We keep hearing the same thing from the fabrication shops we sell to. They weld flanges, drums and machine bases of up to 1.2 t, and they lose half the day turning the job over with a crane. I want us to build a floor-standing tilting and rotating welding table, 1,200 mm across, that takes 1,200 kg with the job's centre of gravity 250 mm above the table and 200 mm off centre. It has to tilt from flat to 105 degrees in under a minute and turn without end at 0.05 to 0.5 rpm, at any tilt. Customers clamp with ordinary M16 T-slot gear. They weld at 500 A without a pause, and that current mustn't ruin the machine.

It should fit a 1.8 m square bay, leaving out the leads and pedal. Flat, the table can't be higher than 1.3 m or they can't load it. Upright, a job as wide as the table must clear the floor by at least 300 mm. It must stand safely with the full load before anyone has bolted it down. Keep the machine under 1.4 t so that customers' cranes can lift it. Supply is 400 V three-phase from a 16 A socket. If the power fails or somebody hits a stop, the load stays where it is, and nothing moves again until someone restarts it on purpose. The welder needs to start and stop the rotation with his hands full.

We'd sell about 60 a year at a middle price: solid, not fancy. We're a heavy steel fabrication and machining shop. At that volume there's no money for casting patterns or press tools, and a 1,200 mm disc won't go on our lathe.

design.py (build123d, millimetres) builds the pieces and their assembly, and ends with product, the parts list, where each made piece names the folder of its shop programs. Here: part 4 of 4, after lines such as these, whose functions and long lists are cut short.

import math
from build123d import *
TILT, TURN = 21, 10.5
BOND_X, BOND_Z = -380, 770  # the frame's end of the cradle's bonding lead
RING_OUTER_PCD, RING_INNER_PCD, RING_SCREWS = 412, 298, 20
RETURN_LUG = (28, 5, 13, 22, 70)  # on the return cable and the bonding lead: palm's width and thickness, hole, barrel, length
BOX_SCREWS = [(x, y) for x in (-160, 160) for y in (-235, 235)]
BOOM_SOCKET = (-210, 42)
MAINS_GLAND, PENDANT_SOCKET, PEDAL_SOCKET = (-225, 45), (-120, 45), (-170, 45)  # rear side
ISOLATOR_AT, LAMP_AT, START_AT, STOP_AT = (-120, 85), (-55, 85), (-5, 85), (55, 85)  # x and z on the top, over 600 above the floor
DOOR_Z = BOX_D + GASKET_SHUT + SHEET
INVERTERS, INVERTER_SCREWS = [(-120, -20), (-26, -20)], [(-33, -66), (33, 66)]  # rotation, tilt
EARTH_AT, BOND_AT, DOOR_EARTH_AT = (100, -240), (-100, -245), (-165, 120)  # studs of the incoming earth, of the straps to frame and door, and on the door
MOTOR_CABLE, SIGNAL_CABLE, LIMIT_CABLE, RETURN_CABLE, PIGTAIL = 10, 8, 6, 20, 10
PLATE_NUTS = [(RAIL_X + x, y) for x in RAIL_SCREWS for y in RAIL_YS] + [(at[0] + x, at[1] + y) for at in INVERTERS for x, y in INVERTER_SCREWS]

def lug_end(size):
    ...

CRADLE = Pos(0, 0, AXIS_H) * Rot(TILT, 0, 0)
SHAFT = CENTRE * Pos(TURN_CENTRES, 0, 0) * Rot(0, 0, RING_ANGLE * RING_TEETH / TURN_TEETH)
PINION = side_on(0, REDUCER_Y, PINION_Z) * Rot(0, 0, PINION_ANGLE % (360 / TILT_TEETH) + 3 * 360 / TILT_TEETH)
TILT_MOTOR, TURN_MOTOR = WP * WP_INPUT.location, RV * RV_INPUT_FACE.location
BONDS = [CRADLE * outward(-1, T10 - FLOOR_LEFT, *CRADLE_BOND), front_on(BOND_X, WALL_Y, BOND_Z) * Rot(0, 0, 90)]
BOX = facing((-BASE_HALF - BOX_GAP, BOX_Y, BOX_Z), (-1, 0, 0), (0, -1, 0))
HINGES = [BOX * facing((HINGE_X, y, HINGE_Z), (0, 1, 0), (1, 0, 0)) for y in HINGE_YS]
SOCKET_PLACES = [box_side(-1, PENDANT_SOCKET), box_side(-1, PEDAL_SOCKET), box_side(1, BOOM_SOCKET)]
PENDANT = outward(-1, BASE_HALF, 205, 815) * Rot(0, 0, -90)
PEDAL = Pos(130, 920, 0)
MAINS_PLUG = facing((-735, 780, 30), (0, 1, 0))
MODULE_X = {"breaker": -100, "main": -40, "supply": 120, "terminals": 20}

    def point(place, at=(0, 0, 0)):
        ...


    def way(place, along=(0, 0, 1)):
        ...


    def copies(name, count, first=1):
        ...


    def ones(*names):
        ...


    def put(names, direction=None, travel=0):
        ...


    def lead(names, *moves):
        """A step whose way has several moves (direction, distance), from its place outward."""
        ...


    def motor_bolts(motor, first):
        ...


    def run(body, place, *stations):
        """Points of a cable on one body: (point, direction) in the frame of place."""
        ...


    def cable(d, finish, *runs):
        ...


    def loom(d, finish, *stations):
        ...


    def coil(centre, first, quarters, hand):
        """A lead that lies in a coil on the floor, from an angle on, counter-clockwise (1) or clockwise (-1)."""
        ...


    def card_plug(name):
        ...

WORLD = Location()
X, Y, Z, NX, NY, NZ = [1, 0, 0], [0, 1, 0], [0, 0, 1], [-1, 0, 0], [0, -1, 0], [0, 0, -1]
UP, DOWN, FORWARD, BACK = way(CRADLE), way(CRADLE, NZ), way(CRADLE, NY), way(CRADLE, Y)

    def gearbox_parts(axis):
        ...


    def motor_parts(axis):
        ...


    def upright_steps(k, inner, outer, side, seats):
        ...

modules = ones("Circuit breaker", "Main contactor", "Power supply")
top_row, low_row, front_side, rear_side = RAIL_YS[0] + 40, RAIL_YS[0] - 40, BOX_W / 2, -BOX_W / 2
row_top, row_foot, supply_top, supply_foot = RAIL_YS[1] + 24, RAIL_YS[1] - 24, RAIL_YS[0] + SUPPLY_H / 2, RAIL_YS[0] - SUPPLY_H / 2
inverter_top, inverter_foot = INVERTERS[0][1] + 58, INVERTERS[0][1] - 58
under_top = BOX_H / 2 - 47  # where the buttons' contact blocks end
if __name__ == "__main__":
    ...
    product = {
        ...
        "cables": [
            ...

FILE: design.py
            cable(RETURN_CABLE, "green rubber", run("cradle", BONDS[0], (lug_end(RETURN_LUG), NY)), run("cradle", CRADLE, ((-122, -5, -70), [-0.1, 0.2, -1])),  # cradle to frame
                  run("frame", WORLD, ((-120, 240, 690), [-0.1, 1, 0.2]), ((-170, 470, BOND_Z), [-0.2, 1, 0.1])), run("frame", BONDS[1], (lug_end(RETURN_LUG), Y))),
            cable(MOTOR_CABLE, "black rubber", run("frame", MAINS_PLUG, ((0, 0, 0), NZ)), run("frame", WORLD, ((-725, 660, 30), NY)),  # mains
                  run("frame", BOX, ((rear_side - 28, *MAINS_GLAND), X), ((rear_side + 12, *MAINS_GLAND), X), ((-100, -225, 40), X), ((-50, row_foot, 38), Y))),
            cable(SIGNAL_CABLE, "black rubber", run("frame", SOCKET_PLACES[0], ((0, 0, 55), Z)), run("frame", WORLD, ((-690, 700, 130), [0.2, 1, -1])), coil((-520, 900), 180, 15, -1),  # pendant
                  run("frame", WORLD, ((-672, 690, 220), [-0.3, -0.4, 1]), ((-682, 545, 540), [0, -0.2, 1]), ((-678, 480, 760), [0, -0.6, 1])), run("frame", PENDANT, ((0, -140, 28), Y))),
            cable(SIGNAL_CABLE, "black rubber", run("frame", SOCKET_PLACES[1], ((0, 0, 55), Z)), run("frame", WORLD, ((-700, 650, 100), [0.3, 0.7, -1]), ((-600, 715, 4), X)), coil((-160, 900), 270, 20, 1),  # pedal
                  run("frame", WORLD, ((60, 755, 10), X)), run("frame", PEDAL, ((0, -85, 18), Y))),
            loom(6, "brown plastic", ((-50, row_top, 38), Y), ((-75, -104, 42), NX), ((-150, -104, 50), NX), ((-178, -70, 60), Y), ((-178, 200, 85), Y), ((ISOLATOR_AT[0] - 26, 232, 85), X)),  # terminals to isolator
            loom(6, "brown plastic", ((ISOLATOR_AT[0] + 26, 232, 66), X), ((-74, 208, 58), NY), ((-82, top_row, 50), NY)),  # isolator to breaker
            loom(6, "brown plastic", ((-95, low_row, 50), NY), ((-73, 73, 50), X), ((-51, low_row, 50), Y)),  # breaker to main contactor
            loom(6, "brown plastic", ((-42, low_row, 75), NY), ((-100, inverter_top, 90), NY)),  # main contactor to the inverters
            loom(6, "brown plastic", ((-30, low_row, 75), NY), ((-30, inverter_top, 90), NY)),
            loom(4, "brown plastic", ((-118, low_row, 32), NY), ((-95, 72, 32), X), ((80, 50, 45), X), ((105, supply_foot, 45), Y)),  # breaker to 24 V supply
            loom(3, "blue plastic", ((135, supply_foot, 70), NY), ((138, 40, 70), NY), (card_plug("supply"), NZ)),  # 0 V to the card
            loom(3, "red plastic", ((110, supply_top, 85), Y), ((90, 230, 85), NX), ((STOP_AT[0] + 7.5, 230, STOP_AT[1]), NX)),  # 24 V to the stop button
            loom(3, "red plastic", ((STOP_AT[0], under_top, STOP_AT[1]), NY), ((70, 90, 85), NY), ((125, 30, 75), [1, -0.5, -0.3]), (card_plug("supply"), NZ)),  # and on to the card
            loom(3, "blue plastic", ((STOP_AT[0] - 7.5, 230, STOP_AT[1]), NX), ((25, 195, 75), NY), ((-17.5, 145, 65), NX)),  # its second contact, in the return of the contactor's coil
            loom(3, "red plastic", ((START_AT[0], under_top, START_AT[1]), NY), ((-25, top_row, 75), NY)),  # start button, across the holding contact
            loom(3, "red plastic", ((START_AT[0] - 7.5, 230, START_AT[1]), NX), ((-36, top_row, 75), NY)),
            loom(4, "blue plastic", ((-17.5, 120, 55), X), ((40, 80, 60), [1, -1, 0]), ((100, 30, 60), X), (card_plug("contactor"), NZ)),  # coil and holding contact to the card
            loom(4, "blue plastic", ((INVERTERS[1][0] + 42, 10, 100), X), ((70, 15, 85), [1, 0, -0.6]), (card_plug("tilt"), NZ)),
            loom(4, "blue plastic", ((-90, inverter_top, 120), Y), ((-70, 56, 120), X), ((20, 50, 105), [1, -0.2, -0.3]), (card_plug("turn"), NZ)),
            loom(4, "blue plastic", ((90, row_top, 45), Y), ((108, -88, 62), Y), (card_plug("limits"), NZ)),
            loom(5, "blue plastic", ((rear_side + 16, *PENDANT_SOCKET), X), ((-110, -116, 70), X), ((25, -105, 75), X), (card_plug("pendant"), NZ)),
            loom(4, "blue plastic", ((rear_side + 16, *PEDAL_SOCKET), X), ((-70, -150, 78), X), ((60, -112, 85), [1, 0.6, 0]), (card_plug("pedal"), NZ)),
            loom(4, "blue plastic", ((front_side - 16, *BOOM_SOCKET), NX), ((148, -150, 60), Y), ((144, -95, 62), Y), (card_plug("boom"), NZ)),

            loom(4, "red plastic", ((LAMP_AT[0], under_top + 13, LAMP_AT[1]), NY), ((-30, 202, 110), X), ((70, 215, 108), X), ((105, 222, 105), X), ((128, supply_top, 100), NY)),  # lamp to 24 V supply
            loom(4, "green plastic", ((-20, row_foot, 30), NY), ((20, -245, 30), X), ((EARTH_AT[0] - 5, EARTH_AT[1], 5), X)),  # protective earth to the box
            loom(4, "green plastic", ((-35, row_foot, 22), NY), ((-50, -228, 20), [-1, -1, 0]), ((BOND_AT[0] + 5, BOND_AT[1], 5), NX)),  # to the straps' stud
            loom(4, "green plastic", ((BOND_AT[0] - 5, BOND_AT[1], 5), NX), ((BOX_SCREWS[0][0] + 6.5, BOX_SCREWS[0][1], 5), NX)),  # strap to the frame
            cable(4, "green plastic", run("frame", BOX, ((BOND_AT[0], BOND_AT[1], 20), Z), ((-150, -235, 110), [-0.5, 1, 0.5]), ((-182, -120, 135), Y), ((-176, 30, 120), Y)),  # strap to the door
                  run("door", BOX, ((DOOR_EARTH_AT[0], DOOR_EARTH_AT[1] - 5, DOOR_Z - 5), Y))),
            loom(4, "green plastic", ((-38, row_top, 28), Y), ((-62, -100, 30), NX), ((-95, inverter_foot, 58), Y)),  # earth of each inverter and its motor
            loom(4, "green plastic", ((-28, row_top, 40), Y), ((-28, inverter_foot, 58), Y)),
            loom(4, "green plastic", ((97, row_top, 25), Y), ((125, -100, 25), X), ((182, -60, 25), Y), ((182, 15, 25), Y), ((150, 45, 25), NX), ((MODULE_X["supply"], supply_foot, 25), Y)),  # earth of the 24 V supply
        ],
        "order": [
            put("Leg-1"), put("Cross member-1", Z, 100), put("Stringer-1", Z, 100), put("Cross member-2", Z, 100), put("Leg-2", X, 100),
            put(copies("Foot pad", 6), NZ, 30), put(copies("Nose plate", 2), Z, 100), put(copies("End cap", 2), Y, 30),
            *upright_steps(1, "Switch side-1", "Box side-1", -1, ones("Trunnion seat", "Pinion seat", "Stop seat")), *upright_steps(2, "Upright side-1", "Upright side-2", 1, ["Trunnion seat-2"]),
            put(copies("Pedestal wall", 2), Z, 50), put("Pedestal side-1", X, 50), put("Pedestal top-1", Z, 50), put("Reducer bed-1", Z, 50), put("Rear wall-1", Y, 150),
            put(["Switch pad-1", *copies("Conduit", 2, 2)], X, 30), put(ones("Conduit", "Foot pipe", "Front pipe"), NY, 40), put("Side pipe-1", X, 40),
            put("Bush shim-1", X, 20), put("Bush-1", X, 90), put("Bush shim-2", NX, 20), put("Bush-2", NX, 90),
            put("Cable clip-2", Y, 20), put("Clip screw-2", Y, 20),
            *[step for k in (1, 2) for step in (put([f"Limit switch-{k}", f"Limit lever-{k}"], X, 20), put(copies("Switch screw", 2, 2 * k - 1), X, 35))],
            put(ones("Return bushing", "Return stud"), Y, 70), put("Return bushing nut-1", NY, 50), put("Cable lug-2", NY, 30), put("Return nut-1", NY, 30), put("Return nut-2", Y, 30),
            put("Bond lug-2", NY, 20), put("Bond lock washer-2", NY, 20), put("Bond screw-2", NY, 30), put("Bond nut-1", Y, 20),
            {"group": "tilt shaft", "steps": [put("Tilt pinion shaft-1"), put(ones("Pinion bearing outer", "Pinion bearing inner"), NX, 50), put("Pinion circlip-1", NX, 20)]},
            put(["@tilt shaft"], X, 60), put("Pinion guard-1", X, 330), put(copies("Guard screw", 2), X, 80), put("Tilt key-1", way(PINION, X), 20),
            {"group": "tilt drive", "steps": [put(gearbox_parts("Tilt")), put(motor_parts("Tilt") + ones("Tilt brake", "Tilt brake disc"), X, 70), *motor_bolts(TILT_MOTOR, 1)]},
            lead(["@tilt drive"], (X, 240), (Z, 60), (NY, 800)), put("End washer-1", X, 20), put("End screw-1", X, 30),
            put(["Foot shim-1", "Foot shim-3"], NY, 60), lead(["Foot shim-2", "Foot shim-4"], (Y, 60), (X, 400), (NY, 600)), put(copies("Foot washer", 4), Z, 30), put(copies("Foot bolt", 4), Z, 60),
            {"group": "cradle", "steps": [
                put("Deck-1"), put("Ring seat-1", UP, 40), put(ones("Brush rib", "Rib", "Sector cheek", "Cheek"), DOWN, 40), put("Cradle wall-1", FORWARD, 40), put("Cradle wall-2", BACK, 40),
                put("Cradle floor-1", DOWN, 40),
                put("Sector-1", NX, 50), lead(copies("Sector screw", 6), (X, 70), (DOWN, 200)), put(copies("Sector pin", 2), NX, 80),
                put(copies("Striker", 2), UP, 20), put(copies("Striker screw", 4), UP, 30),
                put("Collector seal-1", UP, 20), put("Gear nipple-1", DOWN, 250),
                {"group": "shaft", "steps": [put("Turn pinion shaft-1"), put(ones("Shaft bearing outer", "Shaft bearing inner"), DOWN, 420), put("Shaft circlip-1", DOWN, 420), put("Turn key-1", way(SHAFT, X), 20)]},
                put(["@shaft"], UP, 420),
                {"group": "turn drive", "steps": [put(gearbox_parts("Turn")), put(motor_parts("Turn") + ones("Turn brake", "Turn brake disc"), FORWARD, 70), *motor_bolts(TURN_MOTOR, 5)]},
                put(["@turn drive"], DOWN, 200), put(copies("Gearbox screw", 4), DOWN, 40), put("End washer-2", DOWN, 20), put("End screw-2", DOWN, 30),
                put(ones("Slewing ring outer", "Slewing ring inner"), UP, 80), put(copies("Ring screw", RING_SCREWS), UP, 90),
                put("Cable clip-1", DOWN, 20), put("Clip screw-1", DOWN, 20), *[lead(name, (NX, 50), (DOWN, 100)) for name in ones("Bond lug", "Bond lock washer", "Bond screw")]]},
            put(["@cradle"], [0, -0.73, 0.68], 800),
            lead("Long trunnion-1", (X, 170), (NZ, 150), (NY, 600)), lead(copies("Trunnion screw", 6), (X, 40), (NZ, 150), (NY, 600)),
            lead("Short trunnion-1", (NX, 110), (BACK, 120), (DOWN, 520), (NY, 900)), lead(copies("Trunnion screw", 6, 7), (NX, 40), (NZ, 150), (NY, 600)),
            put("Stop pin-1", NX, 130), put("Stop keeper-1", Z, 20), put(copies("Keeper screw", 2), NX, 25),
            *[step for k, out in ((1, NX), (2, X)) for step in (put(f"Trunnion cover-{k}", out, 20), put(copies("Cover screw", 4, 4 * k - 3), out, 25), put(f"Grease nipple-{k}", out, 15))],
            {"group": "hub", "steps": [put("Hub-1"), put("Collector-1", DOWN, 20), put("Collector screw-1", UP, 50)]},
            put(["@hub"], UP, 280), put("Table-1", UP, 50), put(copies("Table screw", RING_SCREWS), UP, 80),
            {"group": "brushes", "steps": [put(["Brush holder-1", *copies("Brush", 2), *copies("Brush spring", 2)]), put("Insulator-1", X, 130), put(copies("Holder screw", 4), NX, 35),
                                           put(copies("Holder washer", 4), X, 110), put(copies("Holder nut", 4), X, 110)]},
            *[lead(names, (NX, distance), (DOWN, 200), (FORWARD, 800)) for names, distance in (
                (["@brushes"], 115), (copies("Insulator washer", 4), 20), (copies("Insulator screw", 4), 30), ("Cable lug-1", 30), ("Lug screw-1", 25))],
            {"group": "box", "steps": [
                put("Control box-1"), put("Box rim-1", NX, 20), put(copies("Hinge pin", 2), Y, 20), put(copies("Plate post", 4) + copies("Earth stud", 2), X, 25),
                *[lead(copies(name, 2), (NX, 25), (Z, 40), (NX, 200)) for name in ("Earth lock washer", "Earth nut")],
                {"group": "panel", "steps": [
                    put("Mounting plate-1"), put(copies("Card post", 4) + copies("Plate nut", len(PLATE_NUTS)), X, 20), put(copies("DIN rail", 2), NX, 20), put(copies("Rail screw", 4), NX, 20), put(modules + ["Terminal row-1"], NX, 30),
                    put(copies("Inverter", 2), NX, 30), put(copies("Inverter screw", 4), NX, 20), put("Relay card-1", NX, 20), put(copies("Card screw", 4), NX, 20)]},
                put(["@panel"], NX, 200), put(copies("Plate screw", 4), NX, 20),
                put(copies("Gland", 4) + ["Boom socket-1"], NY, 25), lead(copies("Lock ring", 4) + ["Lock ring-8"], (Y, 40), (Z, 15), (NX, 200)),
                put(["Gland-5", *copies("Socket", 2)], Y, 30), put(copies("Lock ring", 3, 5), NY, 20),
                put(ones("Emergency stop", "Start button", "Power lamp", "Isolator handle"), Z, 60), put(copies("Control nut", 3), NZ, 50), lead("Isolator-1", (NZ, 25), (NX, 200))]},
            put(copies("Box spacer", 4), NX, 20), put(["@box"], NX, 50), put(copies("Box lock washer", 4), NX, 20), put(copies("Box screw", 4), NX, 40),
            {"group": "door", "steps": [put("Door-1"), put(copies("Hinge cap", 2), Y, 20), put("Earth stud-3", NX, 25), put("Earth lock washer-3", X, 25), put("Earth nut-3", X, 25), put("Door gasket-1", X, 25),
                                        put("Lock seal-1", NX, 20), put(ones("Lock barrel", "Lock insert"), NX, 30), put("Lock nut-1", X, 25), put("Lock tongue-1", X, 25), put("Tongue screw-1", X, 25)]},
            {**lead(["@door"], (Z, 20), (NX, 100)), "turn": {"at": point(HINGES[0]), "axis": way(HINGES[0], NZ), "angle": 100}},
            put(copies("Plug", 2), Y, 20), put("Pendant-1", NX, 30), put(ones("Pedal", "Mains plug"), Z, 50),
        ],
        "show": [
            {"move": {"tilt": -TILT}, "seconds": 1},
            {"move": {"tilt": 45 - TILT, "turn": 90}, "seconds": 1.5},
            {"move": {"tilt": 90 - TILT, "turn": 180}, "seconds": 1.5},
            {"move": {"turn": 360}, "seconds": 1.5, "steady": True},
            {"move": {"tilt": 0}, "seconds": 1.5},
        ],
        "spec": {"grams": 1163000, "volts": 400, "watts": 2800},
    }
